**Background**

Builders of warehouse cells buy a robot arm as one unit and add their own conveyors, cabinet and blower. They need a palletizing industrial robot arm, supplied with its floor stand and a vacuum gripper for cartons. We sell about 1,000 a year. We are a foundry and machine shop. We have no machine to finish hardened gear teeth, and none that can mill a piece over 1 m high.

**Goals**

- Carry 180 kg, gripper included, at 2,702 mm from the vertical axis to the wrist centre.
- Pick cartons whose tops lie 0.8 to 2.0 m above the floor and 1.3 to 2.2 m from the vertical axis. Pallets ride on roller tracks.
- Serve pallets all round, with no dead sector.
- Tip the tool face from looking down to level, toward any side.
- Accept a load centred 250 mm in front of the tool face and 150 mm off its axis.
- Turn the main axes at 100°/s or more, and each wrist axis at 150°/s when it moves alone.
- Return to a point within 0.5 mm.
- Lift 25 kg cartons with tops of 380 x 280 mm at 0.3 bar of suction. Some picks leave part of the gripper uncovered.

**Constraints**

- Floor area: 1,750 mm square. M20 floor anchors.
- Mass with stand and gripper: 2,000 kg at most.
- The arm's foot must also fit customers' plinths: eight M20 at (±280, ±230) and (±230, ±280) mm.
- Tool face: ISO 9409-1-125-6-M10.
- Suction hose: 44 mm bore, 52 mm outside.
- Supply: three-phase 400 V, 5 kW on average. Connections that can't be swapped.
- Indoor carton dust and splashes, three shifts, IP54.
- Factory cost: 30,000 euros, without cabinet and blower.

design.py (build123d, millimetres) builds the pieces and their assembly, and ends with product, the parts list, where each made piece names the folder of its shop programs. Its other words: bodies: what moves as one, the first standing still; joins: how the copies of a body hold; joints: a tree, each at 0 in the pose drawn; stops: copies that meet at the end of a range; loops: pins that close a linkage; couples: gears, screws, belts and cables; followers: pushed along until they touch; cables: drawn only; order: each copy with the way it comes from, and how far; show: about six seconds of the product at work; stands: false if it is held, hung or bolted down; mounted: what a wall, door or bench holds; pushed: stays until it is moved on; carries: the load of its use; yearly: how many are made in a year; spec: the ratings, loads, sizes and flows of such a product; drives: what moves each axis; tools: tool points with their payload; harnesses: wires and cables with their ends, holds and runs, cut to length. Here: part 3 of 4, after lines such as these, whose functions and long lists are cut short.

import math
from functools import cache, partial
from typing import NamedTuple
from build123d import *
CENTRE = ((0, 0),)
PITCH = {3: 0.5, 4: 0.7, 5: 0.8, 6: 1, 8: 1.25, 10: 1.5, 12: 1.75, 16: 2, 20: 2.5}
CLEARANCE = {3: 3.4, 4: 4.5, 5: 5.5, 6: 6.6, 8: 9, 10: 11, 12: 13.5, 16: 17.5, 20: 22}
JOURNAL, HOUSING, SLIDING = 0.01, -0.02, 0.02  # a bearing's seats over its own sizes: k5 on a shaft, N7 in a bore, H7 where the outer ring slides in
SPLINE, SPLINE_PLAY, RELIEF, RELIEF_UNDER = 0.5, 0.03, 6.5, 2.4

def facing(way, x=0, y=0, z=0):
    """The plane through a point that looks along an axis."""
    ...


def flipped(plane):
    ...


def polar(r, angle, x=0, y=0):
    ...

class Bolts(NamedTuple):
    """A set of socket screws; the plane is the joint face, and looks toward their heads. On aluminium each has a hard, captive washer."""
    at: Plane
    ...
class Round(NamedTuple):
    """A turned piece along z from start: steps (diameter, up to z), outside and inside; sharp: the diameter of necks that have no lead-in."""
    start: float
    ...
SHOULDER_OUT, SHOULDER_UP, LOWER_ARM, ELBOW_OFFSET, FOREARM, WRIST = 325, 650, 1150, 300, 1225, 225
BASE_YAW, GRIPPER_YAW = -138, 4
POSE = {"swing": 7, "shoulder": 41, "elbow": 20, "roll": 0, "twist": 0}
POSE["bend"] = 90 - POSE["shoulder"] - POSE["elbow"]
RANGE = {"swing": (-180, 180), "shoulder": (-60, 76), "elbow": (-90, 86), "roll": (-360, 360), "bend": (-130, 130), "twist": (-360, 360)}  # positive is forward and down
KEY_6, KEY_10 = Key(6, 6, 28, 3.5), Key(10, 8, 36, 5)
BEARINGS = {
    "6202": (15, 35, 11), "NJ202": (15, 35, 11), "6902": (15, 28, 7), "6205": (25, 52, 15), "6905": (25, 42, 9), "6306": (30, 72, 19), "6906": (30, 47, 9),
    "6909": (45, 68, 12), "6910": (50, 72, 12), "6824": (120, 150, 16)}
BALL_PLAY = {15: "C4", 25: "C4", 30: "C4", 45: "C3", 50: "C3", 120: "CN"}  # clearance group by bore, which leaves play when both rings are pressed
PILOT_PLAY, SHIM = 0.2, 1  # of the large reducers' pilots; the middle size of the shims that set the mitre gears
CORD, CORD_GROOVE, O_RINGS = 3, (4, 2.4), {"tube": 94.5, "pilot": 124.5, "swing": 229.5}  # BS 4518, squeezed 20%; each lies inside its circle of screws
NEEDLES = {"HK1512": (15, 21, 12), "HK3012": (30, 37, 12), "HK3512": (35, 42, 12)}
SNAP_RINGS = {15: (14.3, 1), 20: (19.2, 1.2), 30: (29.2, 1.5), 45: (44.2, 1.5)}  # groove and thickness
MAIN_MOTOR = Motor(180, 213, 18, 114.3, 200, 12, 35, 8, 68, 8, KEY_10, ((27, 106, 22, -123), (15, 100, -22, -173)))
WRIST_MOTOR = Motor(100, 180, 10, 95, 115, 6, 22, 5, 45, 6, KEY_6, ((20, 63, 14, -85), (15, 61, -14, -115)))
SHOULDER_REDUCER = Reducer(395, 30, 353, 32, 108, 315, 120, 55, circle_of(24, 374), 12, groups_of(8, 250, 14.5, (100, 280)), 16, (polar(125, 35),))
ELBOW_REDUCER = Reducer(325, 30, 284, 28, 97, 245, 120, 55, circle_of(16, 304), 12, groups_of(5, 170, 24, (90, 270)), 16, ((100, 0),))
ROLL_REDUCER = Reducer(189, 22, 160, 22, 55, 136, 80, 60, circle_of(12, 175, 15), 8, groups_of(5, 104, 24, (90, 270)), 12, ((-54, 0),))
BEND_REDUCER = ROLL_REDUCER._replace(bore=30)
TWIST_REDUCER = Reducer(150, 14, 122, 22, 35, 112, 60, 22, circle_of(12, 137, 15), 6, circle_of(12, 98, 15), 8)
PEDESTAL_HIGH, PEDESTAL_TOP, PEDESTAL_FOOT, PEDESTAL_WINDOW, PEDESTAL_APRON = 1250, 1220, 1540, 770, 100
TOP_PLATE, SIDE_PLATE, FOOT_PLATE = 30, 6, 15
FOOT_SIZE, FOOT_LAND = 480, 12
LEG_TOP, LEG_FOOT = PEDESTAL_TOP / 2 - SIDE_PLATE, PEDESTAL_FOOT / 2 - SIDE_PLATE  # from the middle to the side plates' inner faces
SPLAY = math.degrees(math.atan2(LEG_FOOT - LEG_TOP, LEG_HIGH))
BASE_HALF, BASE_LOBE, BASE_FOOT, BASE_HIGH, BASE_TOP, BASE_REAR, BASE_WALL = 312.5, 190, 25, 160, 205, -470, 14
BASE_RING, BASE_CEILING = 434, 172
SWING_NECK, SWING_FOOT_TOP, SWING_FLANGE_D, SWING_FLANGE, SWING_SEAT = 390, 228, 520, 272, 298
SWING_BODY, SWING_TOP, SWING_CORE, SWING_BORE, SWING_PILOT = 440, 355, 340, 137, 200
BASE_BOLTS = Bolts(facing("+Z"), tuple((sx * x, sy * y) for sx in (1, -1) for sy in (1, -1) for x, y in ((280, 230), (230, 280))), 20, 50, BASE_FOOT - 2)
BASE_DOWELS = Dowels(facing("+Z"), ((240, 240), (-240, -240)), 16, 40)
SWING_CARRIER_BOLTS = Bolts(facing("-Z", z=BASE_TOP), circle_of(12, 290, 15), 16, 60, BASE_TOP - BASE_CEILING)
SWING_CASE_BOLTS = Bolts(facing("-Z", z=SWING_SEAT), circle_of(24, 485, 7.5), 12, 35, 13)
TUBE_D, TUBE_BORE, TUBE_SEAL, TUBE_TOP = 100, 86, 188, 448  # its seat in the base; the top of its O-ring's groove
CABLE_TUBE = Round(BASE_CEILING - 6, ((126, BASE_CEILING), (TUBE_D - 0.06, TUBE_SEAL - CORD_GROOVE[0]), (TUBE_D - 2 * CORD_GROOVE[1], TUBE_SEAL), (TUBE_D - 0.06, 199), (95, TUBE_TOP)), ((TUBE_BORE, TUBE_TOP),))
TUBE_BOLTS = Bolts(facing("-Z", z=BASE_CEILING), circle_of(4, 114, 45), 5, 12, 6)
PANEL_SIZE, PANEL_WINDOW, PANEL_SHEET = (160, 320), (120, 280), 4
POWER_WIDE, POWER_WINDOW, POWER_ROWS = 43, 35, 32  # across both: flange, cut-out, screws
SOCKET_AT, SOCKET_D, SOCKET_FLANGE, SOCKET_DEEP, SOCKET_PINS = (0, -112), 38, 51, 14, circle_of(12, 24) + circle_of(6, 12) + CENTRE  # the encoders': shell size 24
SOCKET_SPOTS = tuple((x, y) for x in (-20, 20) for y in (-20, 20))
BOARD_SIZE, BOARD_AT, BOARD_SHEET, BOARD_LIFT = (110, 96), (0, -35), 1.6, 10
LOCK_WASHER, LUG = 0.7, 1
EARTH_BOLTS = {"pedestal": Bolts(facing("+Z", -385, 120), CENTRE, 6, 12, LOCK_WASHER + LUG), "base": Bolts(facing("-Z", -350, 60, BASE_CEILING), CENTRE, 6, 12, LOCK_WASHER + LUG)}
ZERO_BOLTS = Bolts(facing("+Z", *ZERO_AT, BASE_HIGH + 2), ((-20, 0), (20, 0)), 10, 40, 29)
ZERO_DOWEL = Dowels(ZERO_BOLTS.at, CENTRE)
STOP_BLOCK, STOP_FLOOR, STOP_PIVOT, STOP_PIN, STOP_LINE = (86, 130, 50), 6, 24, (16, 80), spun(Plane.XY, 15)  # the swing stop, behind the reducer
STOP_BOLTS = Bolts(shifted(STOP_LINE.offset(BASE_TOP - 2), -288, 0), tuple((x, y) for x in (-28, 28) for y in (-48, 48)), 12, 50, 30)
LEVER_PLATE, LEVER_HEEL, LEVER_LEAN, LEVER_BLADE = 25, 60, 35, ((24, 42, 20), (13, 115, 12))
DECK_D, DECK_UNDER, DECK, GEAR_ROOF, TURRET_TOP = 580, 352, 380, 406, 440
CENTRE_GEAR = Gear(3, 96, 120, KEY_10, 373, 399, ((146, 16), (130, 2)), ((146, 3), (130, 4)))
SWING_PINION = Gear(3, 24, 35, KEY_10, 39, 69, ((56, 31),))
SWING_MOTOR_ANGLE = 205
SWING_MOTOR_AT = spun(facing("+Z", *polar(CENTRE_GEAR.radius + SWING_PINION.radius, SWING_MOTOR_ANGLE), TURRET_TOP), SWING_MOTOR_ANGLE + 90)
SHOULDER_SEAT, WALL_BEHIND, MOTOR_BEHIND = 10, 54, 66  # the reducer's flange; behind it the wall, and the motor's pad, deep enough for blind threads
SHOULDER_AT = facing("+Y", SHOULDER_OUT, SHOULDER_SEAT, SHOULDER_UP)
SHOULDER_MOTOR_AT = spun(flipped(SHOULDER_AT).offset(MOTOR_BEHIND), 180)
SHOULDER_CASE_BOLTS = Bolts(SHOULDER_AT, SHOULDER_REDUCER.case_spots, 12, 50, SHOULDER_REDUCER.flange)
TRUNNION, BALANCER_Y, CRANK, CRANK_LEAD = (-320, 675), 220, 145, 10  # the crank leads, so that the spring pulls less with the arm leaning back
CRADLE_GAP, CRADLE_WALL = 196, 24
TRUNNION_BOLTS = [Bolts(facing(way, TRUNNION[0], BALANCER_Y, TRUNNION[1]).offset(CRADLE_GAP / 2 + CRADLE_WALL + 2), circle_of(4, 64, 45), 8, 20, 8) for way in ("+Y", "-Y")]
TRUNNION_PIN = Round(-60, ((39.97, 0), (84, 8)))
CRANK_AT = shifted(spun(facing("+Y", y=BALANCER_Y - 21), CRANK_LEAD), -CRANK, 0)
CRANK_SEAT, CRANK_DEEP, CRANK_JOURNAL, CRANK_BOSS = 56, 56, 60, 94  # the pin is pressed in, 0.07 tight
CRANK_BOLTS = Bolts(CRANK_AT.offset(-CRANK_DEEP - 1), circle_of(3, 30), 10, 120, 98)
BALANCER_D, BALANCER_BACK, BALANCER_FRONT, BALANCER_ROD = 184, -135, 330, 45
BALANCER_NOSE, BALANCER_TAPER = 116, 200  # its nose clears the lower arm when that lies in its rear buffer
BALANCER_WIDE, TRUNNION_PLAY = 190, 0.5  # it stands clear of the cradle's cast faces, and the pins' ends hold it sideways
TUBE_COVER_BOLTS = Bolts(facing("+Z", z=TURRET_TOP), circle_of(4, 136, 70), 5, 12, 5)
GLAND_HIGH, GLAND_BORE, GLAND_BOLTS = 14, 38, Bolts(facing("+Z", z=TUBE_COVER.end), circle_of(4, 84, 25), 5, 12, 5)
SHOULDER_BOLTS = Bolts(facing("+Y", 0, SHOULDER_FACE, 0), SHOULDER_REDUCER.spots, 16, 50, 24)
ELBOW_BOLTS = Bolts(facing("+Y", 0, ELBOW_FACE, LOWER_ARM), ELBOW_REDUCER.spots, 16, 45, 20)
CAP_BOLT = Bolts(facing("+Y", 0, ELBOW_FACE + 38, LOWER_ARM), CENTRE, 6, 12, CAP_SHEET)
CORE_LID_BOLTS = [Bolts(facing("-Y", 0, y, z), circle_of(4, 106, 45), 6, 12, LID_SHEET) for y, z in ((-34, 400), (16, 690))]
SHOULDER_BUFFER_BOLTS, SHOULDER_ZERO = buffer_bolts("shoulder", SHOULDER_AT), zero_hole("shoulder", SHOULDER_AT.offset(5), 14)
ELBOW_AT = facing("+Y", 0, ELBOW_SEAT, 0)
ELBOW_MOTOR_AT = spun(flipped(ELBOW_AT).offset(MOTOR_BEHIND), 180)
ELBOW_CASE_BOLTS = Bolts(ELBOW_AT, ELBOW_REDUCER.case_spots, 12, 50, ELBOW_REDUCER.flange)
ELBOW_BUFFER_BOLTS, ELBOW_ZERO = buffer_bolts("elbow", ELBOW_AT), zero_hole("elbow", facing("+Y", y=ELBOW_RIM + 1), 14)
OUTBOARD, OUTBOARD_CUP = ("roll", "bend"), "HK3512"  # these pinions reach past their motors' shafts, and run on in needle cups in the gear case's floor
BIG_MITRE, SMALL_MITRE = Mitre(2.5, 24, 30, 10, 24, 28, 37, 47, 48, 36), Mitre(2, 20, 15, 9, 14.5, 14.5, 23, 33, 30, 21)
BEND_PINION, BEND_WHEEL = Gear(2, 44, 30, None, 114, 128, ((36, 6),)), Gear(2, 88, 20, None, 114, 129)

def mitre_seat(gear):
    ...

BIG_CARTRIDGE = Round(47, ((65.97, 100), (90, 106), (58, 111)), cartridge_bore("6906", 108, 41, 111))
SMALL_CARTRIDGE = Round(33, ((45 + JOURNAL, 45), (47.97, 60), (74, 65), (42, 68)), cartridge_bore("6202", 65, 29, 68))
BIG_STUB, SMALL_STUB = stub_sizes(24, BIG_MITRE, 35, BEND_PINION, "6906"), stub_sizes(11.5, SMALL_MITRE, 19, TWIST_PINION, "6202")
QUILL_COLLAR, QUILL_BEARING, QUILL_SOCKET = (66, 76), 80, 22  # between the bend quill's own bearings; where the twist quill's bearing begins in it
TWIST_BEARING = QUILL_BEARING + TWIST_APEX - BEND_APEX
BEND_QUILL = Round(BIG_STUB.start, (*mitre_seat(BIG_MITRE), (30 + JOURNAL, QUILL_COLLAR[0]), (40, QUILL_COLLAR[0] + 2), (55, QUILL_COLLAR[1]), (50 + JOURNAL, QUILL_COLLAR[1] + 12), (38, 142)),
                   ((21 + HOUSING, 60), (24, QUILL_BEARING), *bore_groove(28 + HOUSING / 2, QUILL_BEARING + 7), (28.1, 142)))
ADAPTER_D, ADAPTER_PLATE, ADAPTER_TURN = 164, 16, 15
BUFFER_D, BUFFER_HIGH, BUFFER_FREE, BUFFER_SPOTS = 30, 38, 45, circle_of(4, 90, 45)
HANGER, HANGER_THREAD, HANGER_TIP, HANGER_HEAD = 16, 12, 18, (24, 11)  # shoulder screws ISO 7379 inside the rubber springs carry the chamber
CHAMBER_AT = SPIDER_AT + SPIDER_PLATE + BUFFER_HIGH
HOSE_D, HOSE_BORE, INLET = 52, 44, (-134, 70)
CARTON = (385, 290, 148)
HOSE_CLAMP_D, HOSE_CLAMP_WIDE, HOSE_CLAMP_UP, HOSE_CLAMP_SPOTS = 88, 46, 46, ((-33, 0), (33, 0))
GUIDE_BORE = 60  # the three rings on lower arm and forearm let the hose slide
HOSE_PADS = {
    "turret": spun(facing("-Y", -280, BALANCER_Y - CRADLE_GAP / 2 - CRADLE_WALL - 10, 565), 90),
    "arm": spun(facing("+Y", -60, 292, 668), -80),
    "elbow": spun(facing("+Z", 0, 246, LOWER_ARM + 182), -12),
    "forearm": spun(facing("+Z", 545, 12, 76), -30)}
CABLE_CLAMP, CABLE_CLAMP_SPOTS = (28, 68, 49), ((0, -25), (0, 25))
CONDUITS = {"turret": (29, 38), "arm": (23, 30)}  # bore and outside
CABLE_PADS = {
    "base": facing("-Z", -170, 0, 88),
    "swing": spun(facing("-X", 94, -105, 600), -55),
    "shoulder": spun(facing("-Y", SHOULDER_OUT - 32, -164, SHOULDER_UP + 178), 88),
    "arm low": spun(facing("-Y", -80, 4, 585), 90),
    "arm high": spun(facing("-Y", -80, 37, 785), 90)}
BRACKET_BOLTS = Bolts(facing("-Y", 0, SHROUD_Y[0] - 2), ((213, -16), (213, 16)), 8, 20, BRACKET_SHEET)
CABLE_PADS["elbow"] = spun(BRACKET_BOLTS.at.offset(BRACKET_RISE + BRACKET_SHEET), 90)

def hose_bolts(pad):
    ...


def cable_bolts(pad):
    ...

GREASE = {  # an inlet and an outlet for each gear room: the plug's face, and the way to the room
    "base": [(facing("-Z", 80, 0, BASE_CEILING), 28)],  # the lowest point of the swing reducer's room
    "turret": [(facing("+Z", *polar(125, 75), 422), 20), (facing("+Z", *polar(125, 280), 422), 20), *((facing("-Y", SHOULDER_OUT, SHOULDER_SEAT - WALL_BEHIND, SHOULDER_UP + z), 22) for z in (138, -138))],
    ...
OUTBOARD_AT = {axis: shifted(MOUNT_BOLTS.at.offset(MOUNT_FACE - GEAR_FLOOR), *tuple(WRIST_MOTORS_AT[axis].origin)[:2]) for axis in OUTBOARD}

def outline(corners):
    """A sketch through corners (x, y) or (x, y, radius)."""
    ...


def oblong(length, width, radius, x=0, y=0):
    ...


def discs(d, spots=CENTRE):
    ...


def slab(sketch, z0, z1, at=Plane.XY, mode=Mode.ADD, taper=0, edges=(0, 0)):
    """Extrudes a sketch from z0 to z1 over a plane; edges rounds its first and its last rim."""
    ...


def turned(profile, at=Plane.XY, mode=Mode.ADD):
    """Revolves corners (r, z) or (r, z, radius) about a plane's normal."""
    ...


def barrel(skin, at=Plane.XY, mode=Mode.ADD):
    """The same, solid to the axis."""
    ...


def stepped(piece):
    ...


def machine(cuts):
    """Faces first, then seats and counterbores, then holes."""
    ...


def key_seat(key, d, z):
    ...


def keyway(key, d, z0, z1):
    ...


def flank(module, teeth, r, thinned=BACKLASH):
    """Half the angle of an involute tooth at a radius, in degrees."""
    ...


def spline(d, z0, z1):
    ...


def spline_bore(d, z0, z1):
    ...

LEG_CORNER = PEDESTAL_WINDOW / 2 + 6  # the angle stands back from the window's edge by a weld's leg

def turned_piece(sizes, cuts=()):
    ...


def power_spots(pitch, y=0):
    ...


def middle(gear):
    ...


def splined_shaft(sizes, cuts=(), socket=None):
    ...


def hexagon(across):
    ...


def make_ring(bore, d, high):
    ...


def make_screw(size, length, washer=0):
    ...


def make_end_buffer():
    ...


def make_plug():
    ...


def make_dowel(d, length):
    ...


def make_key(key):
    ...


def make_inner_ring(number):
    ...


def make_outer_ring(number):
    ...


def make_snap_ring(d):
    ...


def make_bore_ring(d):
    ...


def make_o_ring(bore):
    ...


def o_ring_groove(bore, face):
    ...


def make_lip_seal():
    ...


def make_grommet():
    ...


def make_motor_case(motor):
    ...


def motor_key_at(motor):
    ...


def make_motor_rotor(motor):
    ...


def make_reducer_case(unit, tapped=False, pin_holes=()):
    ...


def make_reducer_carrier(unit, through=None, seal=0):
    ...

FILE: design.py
def make_swing_case():
    neck, core = SWING_NECK / 2 + 0.04, SWING_CORE / 2 + 0.04
    with BuildPart() as case:
        turned(((neck, SWING_FLANGE), (SWING_FLANGE_D / 2, SWING_FLANGE, 2), (SWING_FLANGE_D / 2, SWING_SEAT, 2), ((SWING_BODY - PILOT_PLAY) / 2, SWING_SEAT), ((SWING_BODY - PILOT_PLAY) / 2, SWING_TOP, 2),
                (core + 10, SWING_TOP), (core + 10, SWING_TOP - 15.1), (core, SWING_TOP - 15.1), (core, SWING_SEAT + 0.1), (neck, SWING_SEAT + 0.1)))
        machine([SWING_CASE_BOLTS.sunk(14), SWING_CASE_BOLTS.clear()])
    return case.part


def make_swing_carrier():
    core = SWING_CORE / 2
    with BuildPart() as carrier:
        turned(((SWING_BORE / 2, BASE_TOP - 5), ((SWING_PILOT - PILOT_PLAY) / 2, BASE_TOP - 5, 1), ((SWING_PILOT - PILOT_PLAY) / 2, BASE_TOP), (BASE_RING / 2, BASE_TOP), (BASE_RING / 2, SWING_FOOT_TOP, 5),
                (SWING_NECK / 2, SWING_FOOT_TOP + 4, 4), (SWING_NECK / 2, SWING_SEAT), (core, SWING_SEAT), (core, SWING_TOP - 15), (core + 9.5, SWING_TOP - 15), (core + 9.5, SWING_TOP),
                (75 + HOUSING / 2, SWING_TOP), (75 + HOUSING / 2, SWING_TOP - 16), (SWING_BORE / 2, SWING_TOP - 16)))
        slab(discs(16, SWING_CARRIER_BOLTS.spots), BASE_TOP, BASE_TOP + 32, mode=Mode.SUBTRACT)
        o_ring_groove(O_RINGS["swing"], SWING_CARRIER_BOLTS.at)
    return carrier.part


def make_swing_sun():
    with BuildPart() as sun:
        stepped(Round(300, ((SWING_BORE - 2, SWING_TOP - 20), (128, SWING_TOP - 16), (120 + JOURNAL, SWING_TOP), (120, GEAR_ROOF), (120 + JOURNAL, GEAR_ROOF + 15)), ((104, GEAR_ROOF + 15),)))
        key_seat(KEY_10, 120, middle(CENTRE_GEAR))
    return sun.part


INPUT_END = 144  # from the motor's face


def make_input_gear():
    with BuildPart() as gear:
        stepped(Round(MAIN_MOTOR.shoulder, ((53, 80), (32, INPUT_END)), ((35, 70), (9, INPUT_END))))
        keyway(KEY_10, 35, MAIN_MOTOR.shoulder, 70)
    return gear.part


def make_roll_input():
    with BuildPart() as sleeve:
        stepped(Round(-ROLL_REDUCER.back, ((ROLL_REDUCER.bore - 0.06, 20), (ROLL_REDUCER.bore + 6, 30), (ROLL_REDUCER.bore - 0.06, 50)), ((45 - 4 * SPLINE, 50),)))
        spline_bore(45, -ROLL_REDUCER.back, 12)
    return sleeve.part


def make_bend_input():
    groove, wide = SNAP_RINGS[20]
    with BuildPart() as shaft:
        stepped(Round(42, ((BEND_REDUCER.bore - 0.06, 61), (BEND_REDUCER.bore + 6, 71), (BEND_REDUCER.bore - 0.06, BEND_WHEEL.z0), (20, BEND_WHEEL.z1), (groove, BEND_WHEEL.z1 + wide), (20, BEND_WHEEL.z1 + 4))))
        spline(20, BEND_WHEEL.z0, BEND_WHEEL.z1 + 4)
    return shaft.part


def make_twist_input():
    return splined_shaft(Round(SMALL_STUB.start, (*mitre_seat(SMALL_MITRE), (15, SMALL_MITRE.back), (25 + JOURNAL, SMALL_MITRE.back + 15), (31, 60), (TWIST_REDUCER.bore - 0.06, 205))))


def make_mitre(gear):
    pitch, m = gear.module * gear.teeth / 2, gear.module
    cone, virtual = pitch * math.sqrt(2), gear.teeth * math.sqrt(2)
    side = [polar(r, flank(m, virtual, r) - math.degrees(0.03 / r)) for r in (cone - 1.6 * m, cone - m, cone - 0.5 * m, cone, cone + 0.5 * m, cone + m)]
    section = [(x - cone, y) for x, y in side] + [(x - cone, -y) for x, y in side[::-1]]
    with BuildPart() as tooth:
        loft([Plane((pitch * size, 0, pitch * size), (1, 0, -1), (1, 0, 1)).location * outline([(x * size, y * size) for x, y in section]) for size in (1 - gear.face / cone, 1)], ruled=True)
    r, z = pitch - 1.25 * m / math.sqrt(2), pitch + 1.25 * m / math.sqrt(2)
    minor, pilot = gear.bore / 2 - 2 * SPLINE, gear.bore / 2 + 0.02
    with BuildPart() as mitre:
        turned(((minor, gear.front), (r * gear.front / z, gear.front), (1.02 * r, 1.02 * z), (1.02 * r, z + 3), (gear.hub / 2, z + 3), (gear.hub / 2, gear.back - SHIM),
                (pilot, gear.back - SHIM), (pilot, gear.spline + 2), (minor, gear.spline + 2)))
        with PolarLocations(0, gear.teeth):
            add(tooth.part)
        spline_bore(gear.bore, gear.front, gear.spline + 3)
        if gear.clip > gear.front:
            slab(discs(gear.bore + 7), gear.front, gear.clip, mode=Mode.SUBTRACT)
    return mitre.part


def make_balancer_cylinder():
    r, pin_end = BALANCER_D / 2, TRUNNION_BOLTS[0].at.origin.Y - BALANCER_Y + TRUNNION_PIN.start
    with BuildPart() as cylinder:
        barrel(((r, BALANCER_BACK, 60), (r, BALANCER_FRONT - BALANCER_TAPER, 200), (BALANCER_NOSE / 2, BALANCER_FRONT, 12), (42, BALANCER_FRONT, 5), (40, BALANCER_FRONT + 40, 6)), facing("+X"))
        barrel(((42, -BALANCER_WIDE / 2), (42, BALANCER_WIDE / 2)), facing("+Y"))
        for way in ("+Y", "-Y"):
            slab(discs(40.02), pin_end - TRUNNION_PLAY, CRADLE_GAP, facing(way), Mode.SUBTRACT)
        barrel(((50.03, 40), (50.03, BALANCER_FRONT - 20), (BALANCER_ROD / 2 + 0.03, BALANCER_FRONT - 20), (BALANCER_ROD / 2 + 0.03, BALANCER_FRONT + 50)), facing("+X"), Mode.SUBTRACT)
    return cylinder.part


def make_balancer_rod():
    """Its origin is the middle of its eye."""
    with BuildPart() as rod:
        barrel(((50, -450), (50, -410), (BALANCER_ROD / 2, -410), (BALANCER_ROD / 2, -90), (18, -70), (18, -36)), facing("+X"))
        turned(((CRANK_JOURNAL / 2 + 0.01, -20), (46, -20, 4), (46, 20, 4), (CRANK_JOURNAL / 2 + 0.01, 20)), facing("+Y"))
    return rod.part


def make_socket():
    with BuildPart() as socket:
        slab(oblong(SOCKET_FLANGE, SOCKET_FLANGE, 5), 0, 4)
        barrel(((SOCKET_D / 2, -SOCKET_DEEP), (SOCKET_D / 2, 22, 1)))
        slab(discs(SOCKET_D - 5), 8, 22, mode=Mode.SUBTRACT)
        slab(discs(1.6, SOCKET_PINS), 8, 18)
        slab(discs(CLEARANCE[4], SOCKET_SPOTS), 0, 4, mode=Mode.SUBTRACT)
    return socket.part


def make_power_socket(window, pitch):
    """A bulkhead housing; the harness's insert, with its crimped contacts, latches into it from behind."""
    with BuildPart() as socket:
        slab(oblong(pitch + 10, POWER_WIDE, 4), 0, 4)
        slab(oblong(window + 8, POWER_WIDE - 2, 4), 4, 28, edges=(0, 1))
        slab(oblong(window - 1, POWER_WINDOW - 1, 2), -SOCKET_DEEP, 0)
        slab(discs(5, ((-window / 3, 0), (window / 3, 0))), -POWER_WIDE / 2 - 3, POWER_WIDE / 2 + 3, facing("+Y", z=18))  # pegs for the hood's levers
        slab(oblong(window - 2, POWER_WINDOW - 1, 2), 8, 28, mode=Mode.SUBTRACT)
        slab(discs(CLEARANCE[4], power_spots(pitch)), 0, 4, mode=Mode.SUBTRACT)
    return socket.part


def make_gland():
    with BuildPart() as gland:
        turned(((GLAND_BORE / 2, -4, 3), (31.8, -4), (31.8, 0), (49, 0), (49, GLAND_BOLTS.grip, 1), (29, GLAND_BOLTS.grip, 2), (28, GLAND_HIGH, 2), (GLAND_BORE / 2, GLAND_HIGH, 3)))
        machine([GLAND_BOLTS.clear(Plane.XY)])
    return gland.part


def make_standoff():
    with BuildPart() as post:
        slab(hexagon(5.5), 0, BOARD_LIFT)
        slab(discs(3), -PANEL_SHEET, 0)
        slab(discs(3), 3, BOARD_LIFT, mode=Mode.SUBTRACT)
    return post.part


def make_cable_clamp(bore):
    long, wide, high = CABLE_CLAMP
    with BuildPart() as clamp:
        slab(oblong(long, wide, 6), 0, high)
        barrel(((bore / 2 + 2, -long / 2), (bore / 2, 3 - long / 2), (bore / 2, long / 2 - 3), (bore / 2 + 2, long / 2)), facing("+X", z=high / 2), Mode.SUBTRACT)
        slab(discs(CLEARANCE[6], CABLE_CLAMP_SPOTS), 0, high, mode=Mode.SUBTRACT)
    return clamp.part


def make_hose_clamp(bore, mouth):
    r, w = HOSE_CLAMP_D / 2, HOSE_CLAMP_WIDE / 2
    with BuildPart() as clamp:
        slab(oblong(86, 30, 12), 0, 9)
        slab(oblong(40, 28, 4), 9, 14)
        turned(((bore / 2, -w, mouth), (r, -w, 5), (r, -6, 2), (r - 7, -5), (r - 7, 5), (r, 6, 2), (r, w, 5), (bore / 2, w, mouth)), facing("+X", z=HOSE_CLAMP_UP))
        slab(discs(CLEARANCE[8], HOSE_CLAMP_SPOTS), 0, 9, mode=Mode.SUBTRACT)
    return clamp.part


def make_hose_coupling():
    return turned_piece(Round(-95, ((HOSE_BORE, -60), (56, -HOSE_CLAMP_WIDE / 2), (HOSE_D, HOSE_CLAMP_WIDE / 2 + 2)), ((38, HOSE_CLAMP_WIDE / 2 + 2),)))


def make_rubber_mount():
    r, bore = BUFFER_D / 2, HANGER / 2 + 0.25
    with BuildPart() as mount:
        turned(((bore, -0.3), (r - 2, -0.3), (r, 12, 10), (r, BUFFER_HIGH - 12, 10), (r - 2, BUFFER_HIGH + 0.3), (bore, BUFFER_HIGH + 0.3)))
    return mount.part


def make_carton():
    with BuildPart() as carton:
        slab(oblong(*CARTON[:2], 3), 0, CARTON[2], edges=(2, 2))
    return carton.part


# ---------------------------------------------------------------- the links' frames in the pose

STAND = Pos(0, 0, PEDESTAL_HIGH)
BASE = STAND * Rot(0, 0, BASE_YAW)
TURRET = BASE * Rot(0, 0, POSE["swing"])
ARM = TURRET * Pos(SHOULDER_OUT, 0, SHOULDER_UP) * Rot(0, POSE["shoulder"], 0)
ELBOW = ARM * Pos(0, 0, LOWER_ARM) * Rot(0, POSE["elbow"], 0)
TUBE = ELBOW * Pos(0, 0, ELBOW_OFFSET)
FORK = TUBE * Pos(FOREARM, 0, 0)
TILT = FORK * Rot(0, POSE["bend"], 0)
GRIPPER = Pos((TILT * Pos(WRIST, 0, 0)).position) * Rot(0, 0, GRIPPER_YAW) * Rot(180, 0, 0)
FLANGE = GRIPPER * Rot(0, 0, ADAPTER_TURN)
HOOD = GRIPPER * Pos(0, 0, CHAMBER_AT)
OVER = Rot(180, 0, 0)


def on(frame, plane):
    return frame * plane.location


def point(frame, x=0, y=0, z=0):
    return [round(v, 4) for v in (frame * Pos(x, y, z)).position]


def way(frame, x=0, y=0, z=1):
    return [round(v, 8) for v in ((frame * Pos(x, y, z)).position - frame.position).normalized()]


def meshed(place, teeth, mate, mate_teeth, contact):
    """Turns a gear about its axis until its teeth lie in its mate's gaps; also gives the mate's turns for each of its own."""
    angles, ways = [], []
    for frame in (place, mate):
        x, y, _ = point(frame.inverse() * contact)
        angles.append(math.degrees(math.atan2(y, x)))
        ways.append(Vector(way(frame, -y, x, 0)))
    sense = math.copysign(1, ways[0].dot(ways[1]))
    return place * Rot(0, 0, angles[0] - (sense * angles[1] * mate_teeth + 180) / teeth), sense * teeth / mate_teeth


# ---------------------------------------------------------------- copies, and the order in which they go together

BLUE, GREY, PALE, BLACK = "#0b62d0 paint", "#6f7275 paint", "#c9c9c6 paint", "black paint"
PLACES, SHAPES, BOUGHT, STATORS, CLAMPS, BODIES, JOINS, JOINTS, COUPLES, DRIVES = {}, {}, {}, {}, {}, {"frame": []}, [], [], [], []


def copy(piece, body, place):
    PLACES.setdefault(piece, []).append(place)
    name = f"{piece}-{len(PLACES[piece])}"
    BODIES.setdefault(body, []).append(name)
    return name


def buy(piece, body, place, sold_as, shape, **facts):
    SHAPES[piece], BOUGHT[piece] = shape, {"bought": sold_as, **facts}
    return copy(piece, body, place)


def put(names, frame, travel):
    """A step of the order: the copies come along the frame's z, from below if travel is negative."""
    return {"put": [names] if isinstance(names, str) else names, "from": way(frame, z=travel), "travel": abs(travel)}


def group(name, steps, frame, travel):
    return [{"group": name, "steps": steps}, put("@" + name, frame, travel)]


def join(a, b, how):
    JOINS.append([a, b, how])
    return a


def threads(size, spots, z0, z1, male=False, pitch=0):
    return [{"male": male, "d": size, "pitch": pitch or PITCH[size], "from": [*spot, z0], "to": [*spot, z1]} for spot in spots]


def screws(bolts, body, frame, travel=0, piece="Screw"):
    """Class 12.9, set with thread locker."""
    seat, name = on(frame, bolts.at), f"M{bolts.size}x{bolts.length}"
    sold_as, facts = f"ISO4762 {name}", {}
    if bolts.washer:
        piece, sold_as = "Washer screw", f"socket screw {name} with captive washer, ISO 10644"
        facts = {"material": "alloy steel 42CrMo4", "threads": threads(bolts.size, CENTRE, 0, bolts.washer - bolts.length, True)}
    return put([buy(f"{piece} {name}", body, seat * Pos(*spot, bolts.grip), sold_as, lambda: make_screw(bolts.size, bolts.length, bolts.washer), finish="blackened steel", **facts)
                for spot in bolts.spots], seat, travel or bolts.length + 2)


def dowel(d, length, body, place, seat):
    return put(join(buy(f"Dowel {d}x{length}", body, place, f"ISO2338 {d}x{length}", lambda: make_dowel(d, length)), seat, "press"), place, length + 5)


def dowels(pins, body, frame, seat):
    return [dowel(pins.d, pins.length, body, on(frame, pins.at) * Pos(*spot, -pins.length / 2), seat) for spot in pins.spots]


def screws_from_aside(bolts, body, frame):
    """Under an overhang, each screw is brought in from the side."""
    seat = on(frame, bolts.at)
    return [{"put": [name], "path": [[(bolts.length + 2) * v for v in way(seat)], [400 * v for v in way(seat, *spot, 0)]]} for name, spot in zip(screws(bolts, body, frame)["put"], bolts.spots)]


def washer(bore, d, thick, body, place):
    return put(buy(f"Washer {bore}x{d}", body, place, f"plain washer {bore} x {d} x {thick}", lambda: make_ring(bore, d, thick), material="steel C45", finish="zinc steel"), place, 20)


def key(sizes, d, z, body, shaft):
    seat, name = on(shaft, facing("+X", d / 2 - sizes.sunk, 0, z)), f"{sizes.w}x{sizes.h}x{sizes.length}"
    return put(buy(f"Key {name}", body, seat, f"parallel key DIN 6885 A {name}", lambda: make_key(sizes), material="steel C45", finish="steel"), seat, sizes.sunk + 1)


def snap_ring(d, body, place, shaft, travel):
    name = buy(f"Snap ring {d}", body, place, f"snap ring (circlip) for a {d} mm shaft", lambda: make_snap_ring(d), material="spring steel", finish="blackened steel", flexible=True)
    return put(join(name, shaft, "snap"), place, travel)


def bore_ring(d, body, place, housing, travel):
    name = buy(f"Bore ring {d}", body, place, f"snap ring (circlip) DIN 472 for a {d} mm bore", lambda: make_bore_ring(d), material="spring steel", finish="blackened steel", flexible=True)
    return put(join(name, housing, "snap"), place, travel)


def needle_cup(number, body, place, housing, travel):
    bore, d, wide = NEEDLES[number]
    name = buy(f"Needle bearing {number}", body, place, f"drawn cup needle bearing {number}", lambda: make_ring(bore + 0.04, d, wide), material="bearing steel 100Cr6", finish="steel")
    return put(join(name, housing, "press"), place, travel)


def o_ring(which, body, face, travel=20, stretched_on=None):
    bore = O_RINGS[which]
    name = buy(f"O-ring {bore}", body, face, f"O-ring {bore} x {CORD} NBR 70", lambda: make_o_ring(bore), material="rubber NBR", finish="black rubber")
    return put(join(name, stretched_on, "snap") if stretched_on else name, face, travel)


def bearing(number, place, inner, outer, travel):
    """inner and outer: the body of that ring, and the copy that it is pressed to, unless it has a sliding seat."""
    bore, d, wide = BEARINGS[number]
    kind = f"cylindrical roller bearing {number} E" if number.startswith("NJ") else f"deep-groove ball bearing {number} 2RS {BALL_PLAY[bore]}"
    sold_as = f"{kind}, {bore} x {d} x {wide}"
    rings = [(buy(f"Bearing {number} {side} ring", body, place, sold_as, shape, material="bearing steel 100Cr6", finish="steel"), seat)
             for side, (body, seat), shape in (("inner", inner, lambda: make_inner_ring(number)), ("outer", outer, lambda: make_outer_ring(number)))]
    return put([join(name, seat, "press") if seat else name for name, seat in rings], place, travel)


def hinge(name, parent, body, frame):
    limits = {"range": [end - POSE[name] for end in RANGE[name]]} if name in RANGE else {}
    JOINTS.append({"name": name, "type": "hinge", "on": parent, "moves": body, "at": point(frame), "axis": way(frame), **limits})


def follows(name, parent, frame, drive, ratio, between, **words):
    hinge(name, parent, name, frame)
    COUPLES.append({"follows": name, "drive": drive, "ratio": ratio, "between": between, **words})


MOTORS = {  # frame, kW, rated and peak N m, rated amps, top rpm, brake N m, kg
    "Main": (MAIN_MOTOR, 4.4, 28.4, 71, 16.5, 4000, 44, 23),
    "Wrist": (WRIST_MOTOR, 2.5, 8, 24, 7.4, 6000, 10, 7.4)}
REDUCERS = {  # size, ratio, rated and peak N m, kg; the shoulder's main bearings take 15000 N m of tilt, and balancer and swing put 13300 on them at most
    "swing": (SWING_FLANGE_D, 36, 4900, 12250, 140), "shoulder": (SHOULDER_REDUCER.flange_d, 203, 7000, 17500, 98), "elbow": (ELBOW_REDUCER.flange_d, 192, 4900, 12250, 57),
    # the wrist's are built to order in its diameters, for the load moments that the arm is rated at
    "roll": (ROLL_REDUCER.flange_d, 75, 1000, 2500, 10), "bend": (BEND_REDUCER.flange_d, 57, 1000, 2500, 11), "twist": (TWIST_REDUCER.flange_d, 51, 620, 1500, 5)}


def reducer_part(axis, part, body, place, shape, finish="blackened steel", **facts):
    size, ratio, rated, peak, kg = REDUCERS[axis]
    share = {"case": 0.31, "carrier": 0.68, "input gear": 0.01} if kg > 20 else {"case": 0.34, "carrier": 0.605, "input gear": 0.055}
    return buy(f"{axis.title()} reducer {part}", body, place, f"two-stage cycloidal reducer {size} mm with main bearings and seals, ratio {ratio}, {rated} N m rated, {peak} N m peak",
               shape, material="alloy steel 42CrMo4", finish=finish, grams=round(1000 * kg * share[part]), **facts)


def motor(kind, axis, parent, frame, seat, gear, rotor, end, rating):
    """Keys a gear to a motor's shaft, bolts the motor to its seat, and lists the drive. end: the gear's far face, and the length of the screw that holds it.
    rating: the motor's torque through all its gearing at 80%, or the reducer's own rating if that is less."""
    sizes, kw, rated, peak, amps, rpm, brake, kg = MOTORS[kind]
    sold_as, body = f"AC servo motor 400 V {kw} kW {amps} A, {rated} N m rated, {peak} N m peak, {rpm} rpm, with 24 V brake of {brake} N m and absolute encoder", f"{axis} rotor"
    case = buy(f"{kind} motor stator", parent, on(frame, flipped(seat)), sold_as, lambda: make_motor_case(sizes), finish=BLUE, grams=round(750 * kg))
    shaft = buy(f"{kind} motor rotor", body, rotor, sold_as, lambda: make_motor_rotor(sizes), finish="steel", grams=round(250 * kg), threads=threads(sizes.end_screw, CENTRE, sizes.reach, sizes.reach - 22))
    STATORS[axis] = kind, case, on(frame, flipped(seat))
    DRIVES.append({"joint": axis, "by": [case, shaft], **dict(zip(("rated", "peak", "speed", "with"), rating)), "brake": True})
    return [*group(f"{axis} motor", [
        {"put": [case, shaft]}, *([] if kind == "Wrist" else [o_ring("pilot", parent, STATORS[axis][2], sizes.reach + 5)]),
        key(sizes.key, sizes.shaft, motor_key_at(sizes), body, rotor), put(gear, rotor, sizes.reach + 5),
        washer(sizes.end_screw + 0.4, round(1.2 * sizes.shaft), 3, body, rotor * Pos(0, 0, end[0])),
        screws(Bolts(facing("+Z", z=end[0]), CENTRE, sizes.end_screw, end[1], 3), body, rotor)], rotor, -end[0] - 30), screws(sizes.bolts(seat), parent, frame)]


def plugs(ports, body, frame):
    return [put(buy("Screw plug", body, on(frame, at), "screw plug DIN 908 M10x1 with bonded seal", make_plug, material="steel C45", finish="blackened steel", threads=threads(10, CENTRE, 0, -8, True, 1)), on(frame, at), 20)
            for at, _ in ports]


def cable_clamp(pad, bore, body, frame):
    place = on(frame, CABLE_PADS[pad])
    name = buy(f"Cable clamp {bore}", body, place, f"two-part polypropylene cable clamp DIN 3015 for {bore} mm", lambda: make_cable_clamp(bore), material="PP", finish="black plastic")
    CLAMPS[pad] = {"by": name, "at": point(place, z=CABLE_CLAMP[2] / 2), "along": way(place, 1, 0, 0)}
    return [put(name, place, 20), screws(cable_bolts(pad), body, frame)]


def hose_clamp(pad, body, frame):
    place = on(frame, HOSE_PADS[pad])
    name = buy("Hose clamp", body, place, f"hinged dress-pack hose clamp for {HOSE_D} mm", lambda: make_hose_clamp(HOSE_D, 2), material="PA6-GF30", finish="#0b62d0 plastic")
    return [put(name, place, 20), screws(hose_bolts(pad), body, frame)]


def hose_guide(pad, body, frame):
    place = on(frame, HOSE_PADS[pad])
    name = buy("Hose guide", body, place, f"dress-pack slide ring with flared mouths for a {HOSE_D} mm hose", lambda: make_hose_clamp(GUIDE_BORE, 8), material="PA6", finish="#0b62d0 plastic")
    return [put(name, place, 20), screws(hose_bolts(pad), body, frame)]


def end_buffer(bolts, body, frame):
    place = on(frame, bolts.at)
    name = buy("End buffer", body, place, "end stop buffer, steel core with bonded polyurethane ends", make_end_buffer, material="steel C45", finish=BLUE, grams=400)
    return [put(name, place, 30), screws(bolts, body, frame)]


def earth_point(which):
    """A serrated washer bites through the paint under the earth wire's lug."""
    place = on(BASE, EARTH_BOLTS[which].at)
    name = buy("Earth lock washer", "frame", place, "serrated lock washer DIN 6798 A 6.4", lambda: make_ring(6.4, 11, LOCK_WASHER), material="spring steel", finish="zinc steel")
    return [put(name, place, 10), screws(EARTH_BOLTS[which], "frame", BASE, piece="Earth screw")]


def pedestal():
    """Welded upside down on its top plate."""
    quarters = [Rot(0, 0, 90 * k) for k in range(4)]
    top = copy("Pedestal top", "frame", STAND)
    angles = [join(copy("Leg angle", "frame", turn * Pos(LEG_CORNER, LEG_CORNER, FOOT_PLATE)), top, "weld") for turn in quarters]
    steps = [{"put": [top]}, put(angles, STAND, -50)]
    for k, turn in enumerate(quarters):
        place = turn * Pos(0, -LEG_FOOT, FOOT_PLATE) * Rot(90 - SPLAY, 0, 0)
        side = join(copy("Pedestal side", "frame", place), top, "weld")
        for angle in (angles[k - 1], angles[k - 2]):
            join(side, angle, "weld")
        steps.append(put(side, place * Rot(SPLAY, 0, 0), 50))
    out = PEDESTAL_FOOT / 2 + FOOT_LAND - FOOT_SIZE / 2
    steps.append(put([join(copy("Foot", "frame", turn * Pos(out, out, 0)), angle, "weld") for turn, angle in zip(quarters, angles)], STAND, -30))
    return [{"group": "pedestal", "steps": steps}, {"put": ["@pedestal"]}]


def swing_stop():
    seat = on(BASE, STOP_BOLTS.at)
    pivot = seat * Pos(0, 0, STOP_PIVOT) * Plane.YZ.location
    block, lever = copy("Stop block", "frame", seat), copy("Stop lever", "stop lever", pivot * Rot(0, 0, -LEVER_LEAN) * Pos(0, 0, -LEVER_PLATE / 2))
    JOINTS.append({"name": "stop lever", "type": "hinge", "on": "frame", "moves": "stop lever", "at": point(pivot), "axis": way(pivot), "range": [0, 2 * LEVER_LEAN]})
    return [*group("swing stop", [{"put": [block]}, put(lever, seat, 60), dowel(*STOP_PIN, "frame", pivot * Pos(0, 0, -STOP_PIN[1] / 2), block)], seat, 30), screws(STOP_BOLTS, "frame", BASE)]


def tube_cover():
    """Set on liquid gasket."""
    seat = on(TURRET, TUBE_COVER_BOLTS.at)
    place = on(seat, GLAND_BOLTS.at)
    name = buy("Cable gland", "turret", place, f"split flange cable gland IP65 with a multi-hole seal and conduit fitting, {GLAND_BORE} mm", make_gland, material="PA6", finish="black plastic")
    CLAMPS["gland"] = {"by": name, "at": point(place, z=GLAND_HIGH / 2), "along": way(place)}
    return [put(copy("Tube cover", "turret", seat), seat, 30), screws(TUBE_COVER_BOLTS, "turret", TURRET), put(name, place, 20), screws(GLAND_BOLTS, "turret", seat)]


def swing_axis():
    hinge("swing", "frame", "turret", TURRET)
    base, tube, turret = copy("Base", "frame", BASE), copy("Cable tube", "frame", BASE), copy("Turret", "turret", TURRET)
    case = reducer_part("swing", "case", "turret", TURRET, make_swing_case, BLUE)
    carrier = reducer_part("swing", "carrier", "frame", BASE, make_swing_carrier, BLACK, threads=threads(16, SWING_CARRIER_BOLTS.spots, BASE_TOP, BASE_TOP + 32))
    sun, centre = reducer_part("swing", "input gear", "swing sun", TURRET, make_swing_sun, "steel"), copy("Centre gear", "swing sun", TURRET)
    follows("swing sun", "turret", TURRET, "swing", -REDUCERS["swing"][1], [sun, carrier], unit=True)
    rotor, ratio = meshed(on(TURRET, flipped(SWING_MOTOR_AT)), SWING_PINION.teeth, TURRET, CENTRE_GEAR.teeth, TURRET * Pos(*polar(CENTRE_GEAR.radius, SWING_MOTOR_ANGLE)))
    pinion = copy("Swing pinion", "swing rotor", rotor)
    follows("swing rotor", "turret", rotor, "swing sun", 1 / ratio, [pinion, centre])
    seal = buy("Lip seal", "turret", TURRET * Pos(0, 0, TURRET_TOP - 12), "rotary shaft seal 95 x 120 x 12", make_lip_seal, material="rubber NBR", finish="black rubber")
    hose_end = on(TURRET, HOSE_PADS["turret"]) * facing("+X", z=HOSE_CLAMP_UP).location
    coupling = buy("Hose coupling", "turret", hose_end, f"swivel hose coupling for suction hose of {HOSE_BORE} mm bore", make_hose_coupling, material="aluminium 6061-T6", finish="aluminium")
    return [*earth_point("pedestal"), *dowels(BASE_DOWELS, "frame", BASE, "Pedestal top-1"), *group("swing unit", [
        {"put": [carrier, case, sun]},
        bearing("6824", TURRET * Pos(0, 0, SWING_TOP - 16), ("swing sun", sun), ("frame", carrier), 100),
        key(KEY_10, 120, middle(CENTRE_GEAR), "swing sun", TURRET), put(centre, TURRET, 80),
        bearing("6824", TURRET * Pos(0, 0, GEAR_ROOF), ("swing sun", sun), ("turret", None), 30),  # the pinion's load stands still on this outer ring, so the turret slides over it
        put(turret, TURRET, 140), screws(SWING_CASE_BOLTS, "turret", TURRET), o_ring("swing", "frame", on(BASE, SWING_CARRIER_BOLTS.at)),
        *group("base", [{"put": [base]}, *dowels(ZERO_DOWEL, "frame", BASE, base), put(copy("Zero block", "frame", on(BASE, ZERO_BOLTS.at)), BASE, 60), screws(ZERO_BOLTS, "frame", BASE, 60), *swing_stop()], BASE, -140),
        screws(SWING_CARRIER_BOLTS, "frame", BASE),
        *group("cable tube", [{"put": [tube]}, o_ring("tube", "frame", BASE * Pos(0, 0, TUBE_SEAL), 270, tube)], BASE, -460), screws(TUBE_BOLTS, "frame", BASE), put(join(seal, turret, "press"), TURRET, 30),
        *(put(join(buy("Grommet", "frame", end, f"push-in rubber grommet for a bore of {TUBE_BORE} mm", make_grommet, material="rubber NBR", finish="black rubber"), tube, "press"), end, 20)
          for end in (BASE * Pos(0, 0, TUBE_TOP), BASE * Pos(0, 0, CABLE_TUBE.start) * OVER)),
        *plugs(GREASE["base"], "frame", BASE), *cable_clamp("base", 25, "frame", BASE), *earth_point("base")], BASE, 100),
        *screws_from_aside(BASE_BOLTS, "frame", BASE),
        *plugs(GREASE["turret"], "turret", TURRET), *tube_cover(), *cable_clamp("swing", CONDUITS["turret"][1], "turret", TURRET), *cable_clamp("shoulder", CONDUITS["arm"][1], "turret", TURRET),
        *hose_clamp("turret", "turret", TURRET), put(join(coupling, "Hose clamp-1", "clamp"), hose_end, -50),
        *motor("Main", "swing", "turret", TURRET, SWING_MOTOR_AT, pinion, rotor, (SWING_PINION.z1, 20), (3250, 8100, 125))]


def main_reducer(axis, unit, fixed, moving, place, turn):
    """The shoulder's and the elbow's reducer, whose input gear sits on the motor's shaft. Its case is set on liquid gasket."""
    case = reducer_part(axis, "case", fixed, place, lambda: make_reducer_case(unit), BLUE)
    carrier = reducer_part(axis, "carrier", moving, place * Rot(0, 0, turn), lambda: make_reducer_carrier(unit, seal=O_RINGS["pilot"]), threads=threads(unit.screw, unit.spots, unit.face, unit.face - 2 * unit.screw))
    rotor = place * Pos(0, 0, -MOTOR_BEHIND)
    gear = reducer_part(axis, "input gear", f"{axis} rotor", rotor, make_input_gear, "steel")
    follows(f"{axis} rotor", fixed, rotor, axis, math.copysign(REDUCERS[axis][1], turn), [gear, carrier], unit=True)
    on_bench = [{"put": [carrier, case]}, *dowels(unit.dowels, moving, place * Rot(0, 0, turn), carrier)]  # the carrier's back lies on the anvil
    return [*group(f"{axis} reducer", on_bench, place, 100), o_ring("pilot", moving, place * Pos(0, 0, unit.face))], gear, rotor

def shoulder_axis():
    place = on(TURRET, SHOULDER_AT)
    hinge("shoulder", "turret", "lower arm", place)
    unit, gear, rotor = main_reducer("shoulder", SHOULDER_REDUCER, "turret", "lower arm", place, POSE["shoulder"])
    return [*unit, screws(SHOULDER_CASE_BOLTS, "turret", TURRET), *end_buffer(SHOULDER_BUFFER_BOLTS, "turret", TURRET),
            *motor("Main", "shoulder", "turret", TURRET, SHOULDER_MOTOR_AT, gear, rotor, (INPUT_END, 100), (4610, 11500, 115)),
            put(copy("Lower arm", "lower arm", ARM), place, 200), screws(SHOULDER_BOLTS, "lower arm", ARM),
            *(step for bolts in CORE_LID_BOLTS for step in (put(copy("Core lid", "lower arm", on(ARM, bolts.at)), on(ARM, bolts.at), 20), screws(bolts, "lower arm", ARM))),
            *(step for pad in ("arm low", "arm high") for step in cable_clamp(pad, CONDUITS["arm"][1], "lower arm", ARM)), *hose_guide("arm", "lower arm", ARM), *hose_guide("elbow", "lower arm", ARM)]


CRANK_EYE = ARM * Rot(0, CRANK_LEAD, 0) * Pos(-CRANK, BALANCER_Y, 0)


def balancer():
    """A gas spring that pulls on the crank pin; it is charged after fitting."""
    x, _, z = point(TURRET.inverse() * CRANK_EYE)
    run, rise = x - TRUNNION[0], z - TRUNNION[1]
    place = TURRET * Pos(TRUNNION[0], BALANCER_Y, TRUNNION[1]) * Rot(0, -math.degrees(math.atan2(rise, run)), 0)
    sold_as = f"nitrogen gas spring balancer, 37 kN pull, 180 mm stroke, with trunnion and eye bearings, {BALANCER_WIDE} mm over the trunnion, nose {BALANCER_NOSE} mm"
    parts = [buy("Balancer cylinder", "balancer", place, sold_as, make_balancer_cylinder, material="steel C45", finish=BLUE, grams=33000),
             buy("Balancer rod", "balancer rod", place * Pos(math.hypot(run, rise), 0, 0), sold_as, make_balancer_rod, material="steel C45", finish=BLUE, grams=7000)]
    hinge("balancer", "turret", "balancer", on(place, facing("+Y")))
    JOINTS.append({"name": "balancer rod", "type": "slide", "on": "balancer", "moves": "balancer rod", "at": point(place), "axis": way(place, 1, 0, 0)})
    return [put(parts, TURRET, 150), put(join(copy("Crank pin", "lower arm", on(ARM, CRANK_AT)), "Lower arm-1", "press"), on(ARM, CRANK_AT), 110), screws(CRANK_BOLTS, "lower arm", ARM),
            *(step for bolts in TRUNNION_BOLTS for step in (put(copy("Trunnion pin", "turret", on(TURRET, bolts.at)), on(TURRET, bolts.at), 62), screws(bolts, "turret", TURRET)))]


def elbow_axis():
    place = on(ELBOW, ELBOW_AT)
    hinge("elbow", "lower arm", "upper arm", place)
    unit, gear, rotor = main_reducer("elbow", ELBOW_REDUCER, "upper arm", "lower arm", place, -POSE["elbow"])
    return [*group("elbow unit", [{"put": [copy("Elbow housing", "upper arm", ELBOW)]}, *unit, screws(ELBOW_CASE_BOLTS, "upper arm", ELBOW), *plugs(GREASE["elbow"], "upper arm", ELBOW),
                                  *end_buffer(ELBOW_BUFFER_BOLTS, "upper arm", ELBOW), *(needle_cup(OUTBOARD_CUP, "upper arm", on(ELBOW, flipped(at)), "Elbow housing-1", -90) for at in OUTBOARD_AT.values())], place, -200),
            screws(ELBOW_BOLTS, "lower arm", ARM), put(copy("Elbow cap", "lower arm", on(ARM, CAP_BOLT.at)), place, 60), screws(CAP_BOLT, "lower arm", ARM),
            *motor("Main", "elbow", "upper arm", ELBOW, ELBOW_MOTOR_AT, gear, rotor, (INPUT_END, 100), (4360, 10900, 125)),
            put(copy("Cable bracket", "upper arm", on(ELBOW, BRACKET_BOLTS.at)), place, -30), screws(BRACKET_BOLTS, "upper arm", ELBOW), *cable_clamp("elbow", CONDUITS["arm"][1], "upper arm", ELBOW)]


def mitre(gear, body, place, shaft):
    """Splined, and held by a snap ring; the teeth's thrust pushes it back onto the shim that sets its mesh."""
    name = buy(f"Mitre gear {gear.teeth}T", body, place, f"hardened and lapped mitre gear, module {gear.module}, {gear.teeth} teeth, splined bore {gear.bore}", lambda: make_mitre(gear),
               material="case-hardening steel 16MnCr5", finish="steel")
    shim = buy(f"Shim {gear.bore}", body, place * Pos(0, 0, gear.back - SHIM), f"shim washer {gear.bore} x {gear.shim}, chosen in steps of 0.05", lambda: make_ring(gear.bore + 0.1, gear.shim, SHIM),
               material="spring steel", finish="steel")
    return name, [put(shim, place, -gear.back), put(name, place, -gear.back), snap_ring(gear.bore, body, place * Pos(0, 0, gear.clip - SNAP_RINGS[gear.bore][1]), shaft, -10)]


def cartridge(axis, body, seat, place, gear, sizes, bolts):
    """A stub shaft on two bearings, with a mitre gear at its inner end and a spur gear at its outer end. The outer bearing locates it both ways.
    Behind the small mitre gear stands a roller bearing, with its inner ring's rib toward the gear."""
    bevel, inner, number, sleeve = (BIG_MITRE, "6906", "6906", BIG_CARTRIDGE) if axis == "Bend" else (SMALL_MITRE, "NJ202", "6202", SMALL_CARTRIDGE)
    housing, stub, spur = copy(f"{axis} cartridge", "fork", seat), copy(f"{axis} stub", body, place), copy(gear, body, place)
    (name, steps), (_, d, wide) = mitre(bevel, body, place, stub), BEARINGS[number]
    outer = place * Pos(0, 0, sizes.blank.start - wide)
    return name, spur, [*group(body, [
        {"put": [housing]}, bearing(number, outer, (body, stub), ("fork", housing), -70), bore_ring(d, "fork", outer * OVER, housing, 60),
        *group(f"{body} and bearing", [{"put": [stub]}, bearing(inner, place * Pos(0, 0, sleeve.start), (body, stub), ("fork", housing), -40)], place, -90), *steps], place, 120),
        screws(bolts, "fork", FORK), put(spur, place, 30), snap_ring(sizes.bore, body, place * Pos(0, 0, sizes.z1), stub, 8)]


def quills(bend_at, twist_at, bend_mitre, twist_mitre):
    """Built on the bench, and pressed into the fork's neck as one."""
    outer, inner, fork = ("bend shaft", copy("Bend quill", "bend shaft", bend_at)), ("twist shaft", copy("Twist quill", "twist shaft", twist_at)), ("fork", "Wrist fork-1")
    return group("quills", [
        {"put": [outer[1]]}, needle_cup("HK1512", outer[0], bend_at * Pos(0, 0, BEND_QUILL.start + 1), outer[1], -20),
        *group("twist quill", [{"put": [inner[1]]}, bearing("6902", twist_at * Pos(0, 0, TWIST_BEARING), inner, outer, -110),
                               snap_ring(15, inner[0], twist_at * Pos(0, 0, TWIST_BEARING - 1), inner[1], -100)], twist_at, 170),
        bore_ring(28, outer[0], bend_at * Pos(0, 0, QUILL_BEARING + BEARINGS["6902"][2]), outer[1], 60),
        bearing("6306", bend_at * Pos(0, 0, BIG_MITRE.back), outer, fork, -90), put(copy("Bearing spacer", "fork", bend_at * Pos(0, 0, QUILL_COLLAR[0])), bend_at, 80),
        bearing("6910", bend_at * Pos(0, 0, QUILL_COLLAR[1]), outer, fork, 70),
        *bend_mitre, snap_ring(15, inner[0], twist_at * Pos(0, 0, SMALL_MITRE.back), inner[1], -25), *twist_mitre], bend_at, 140)
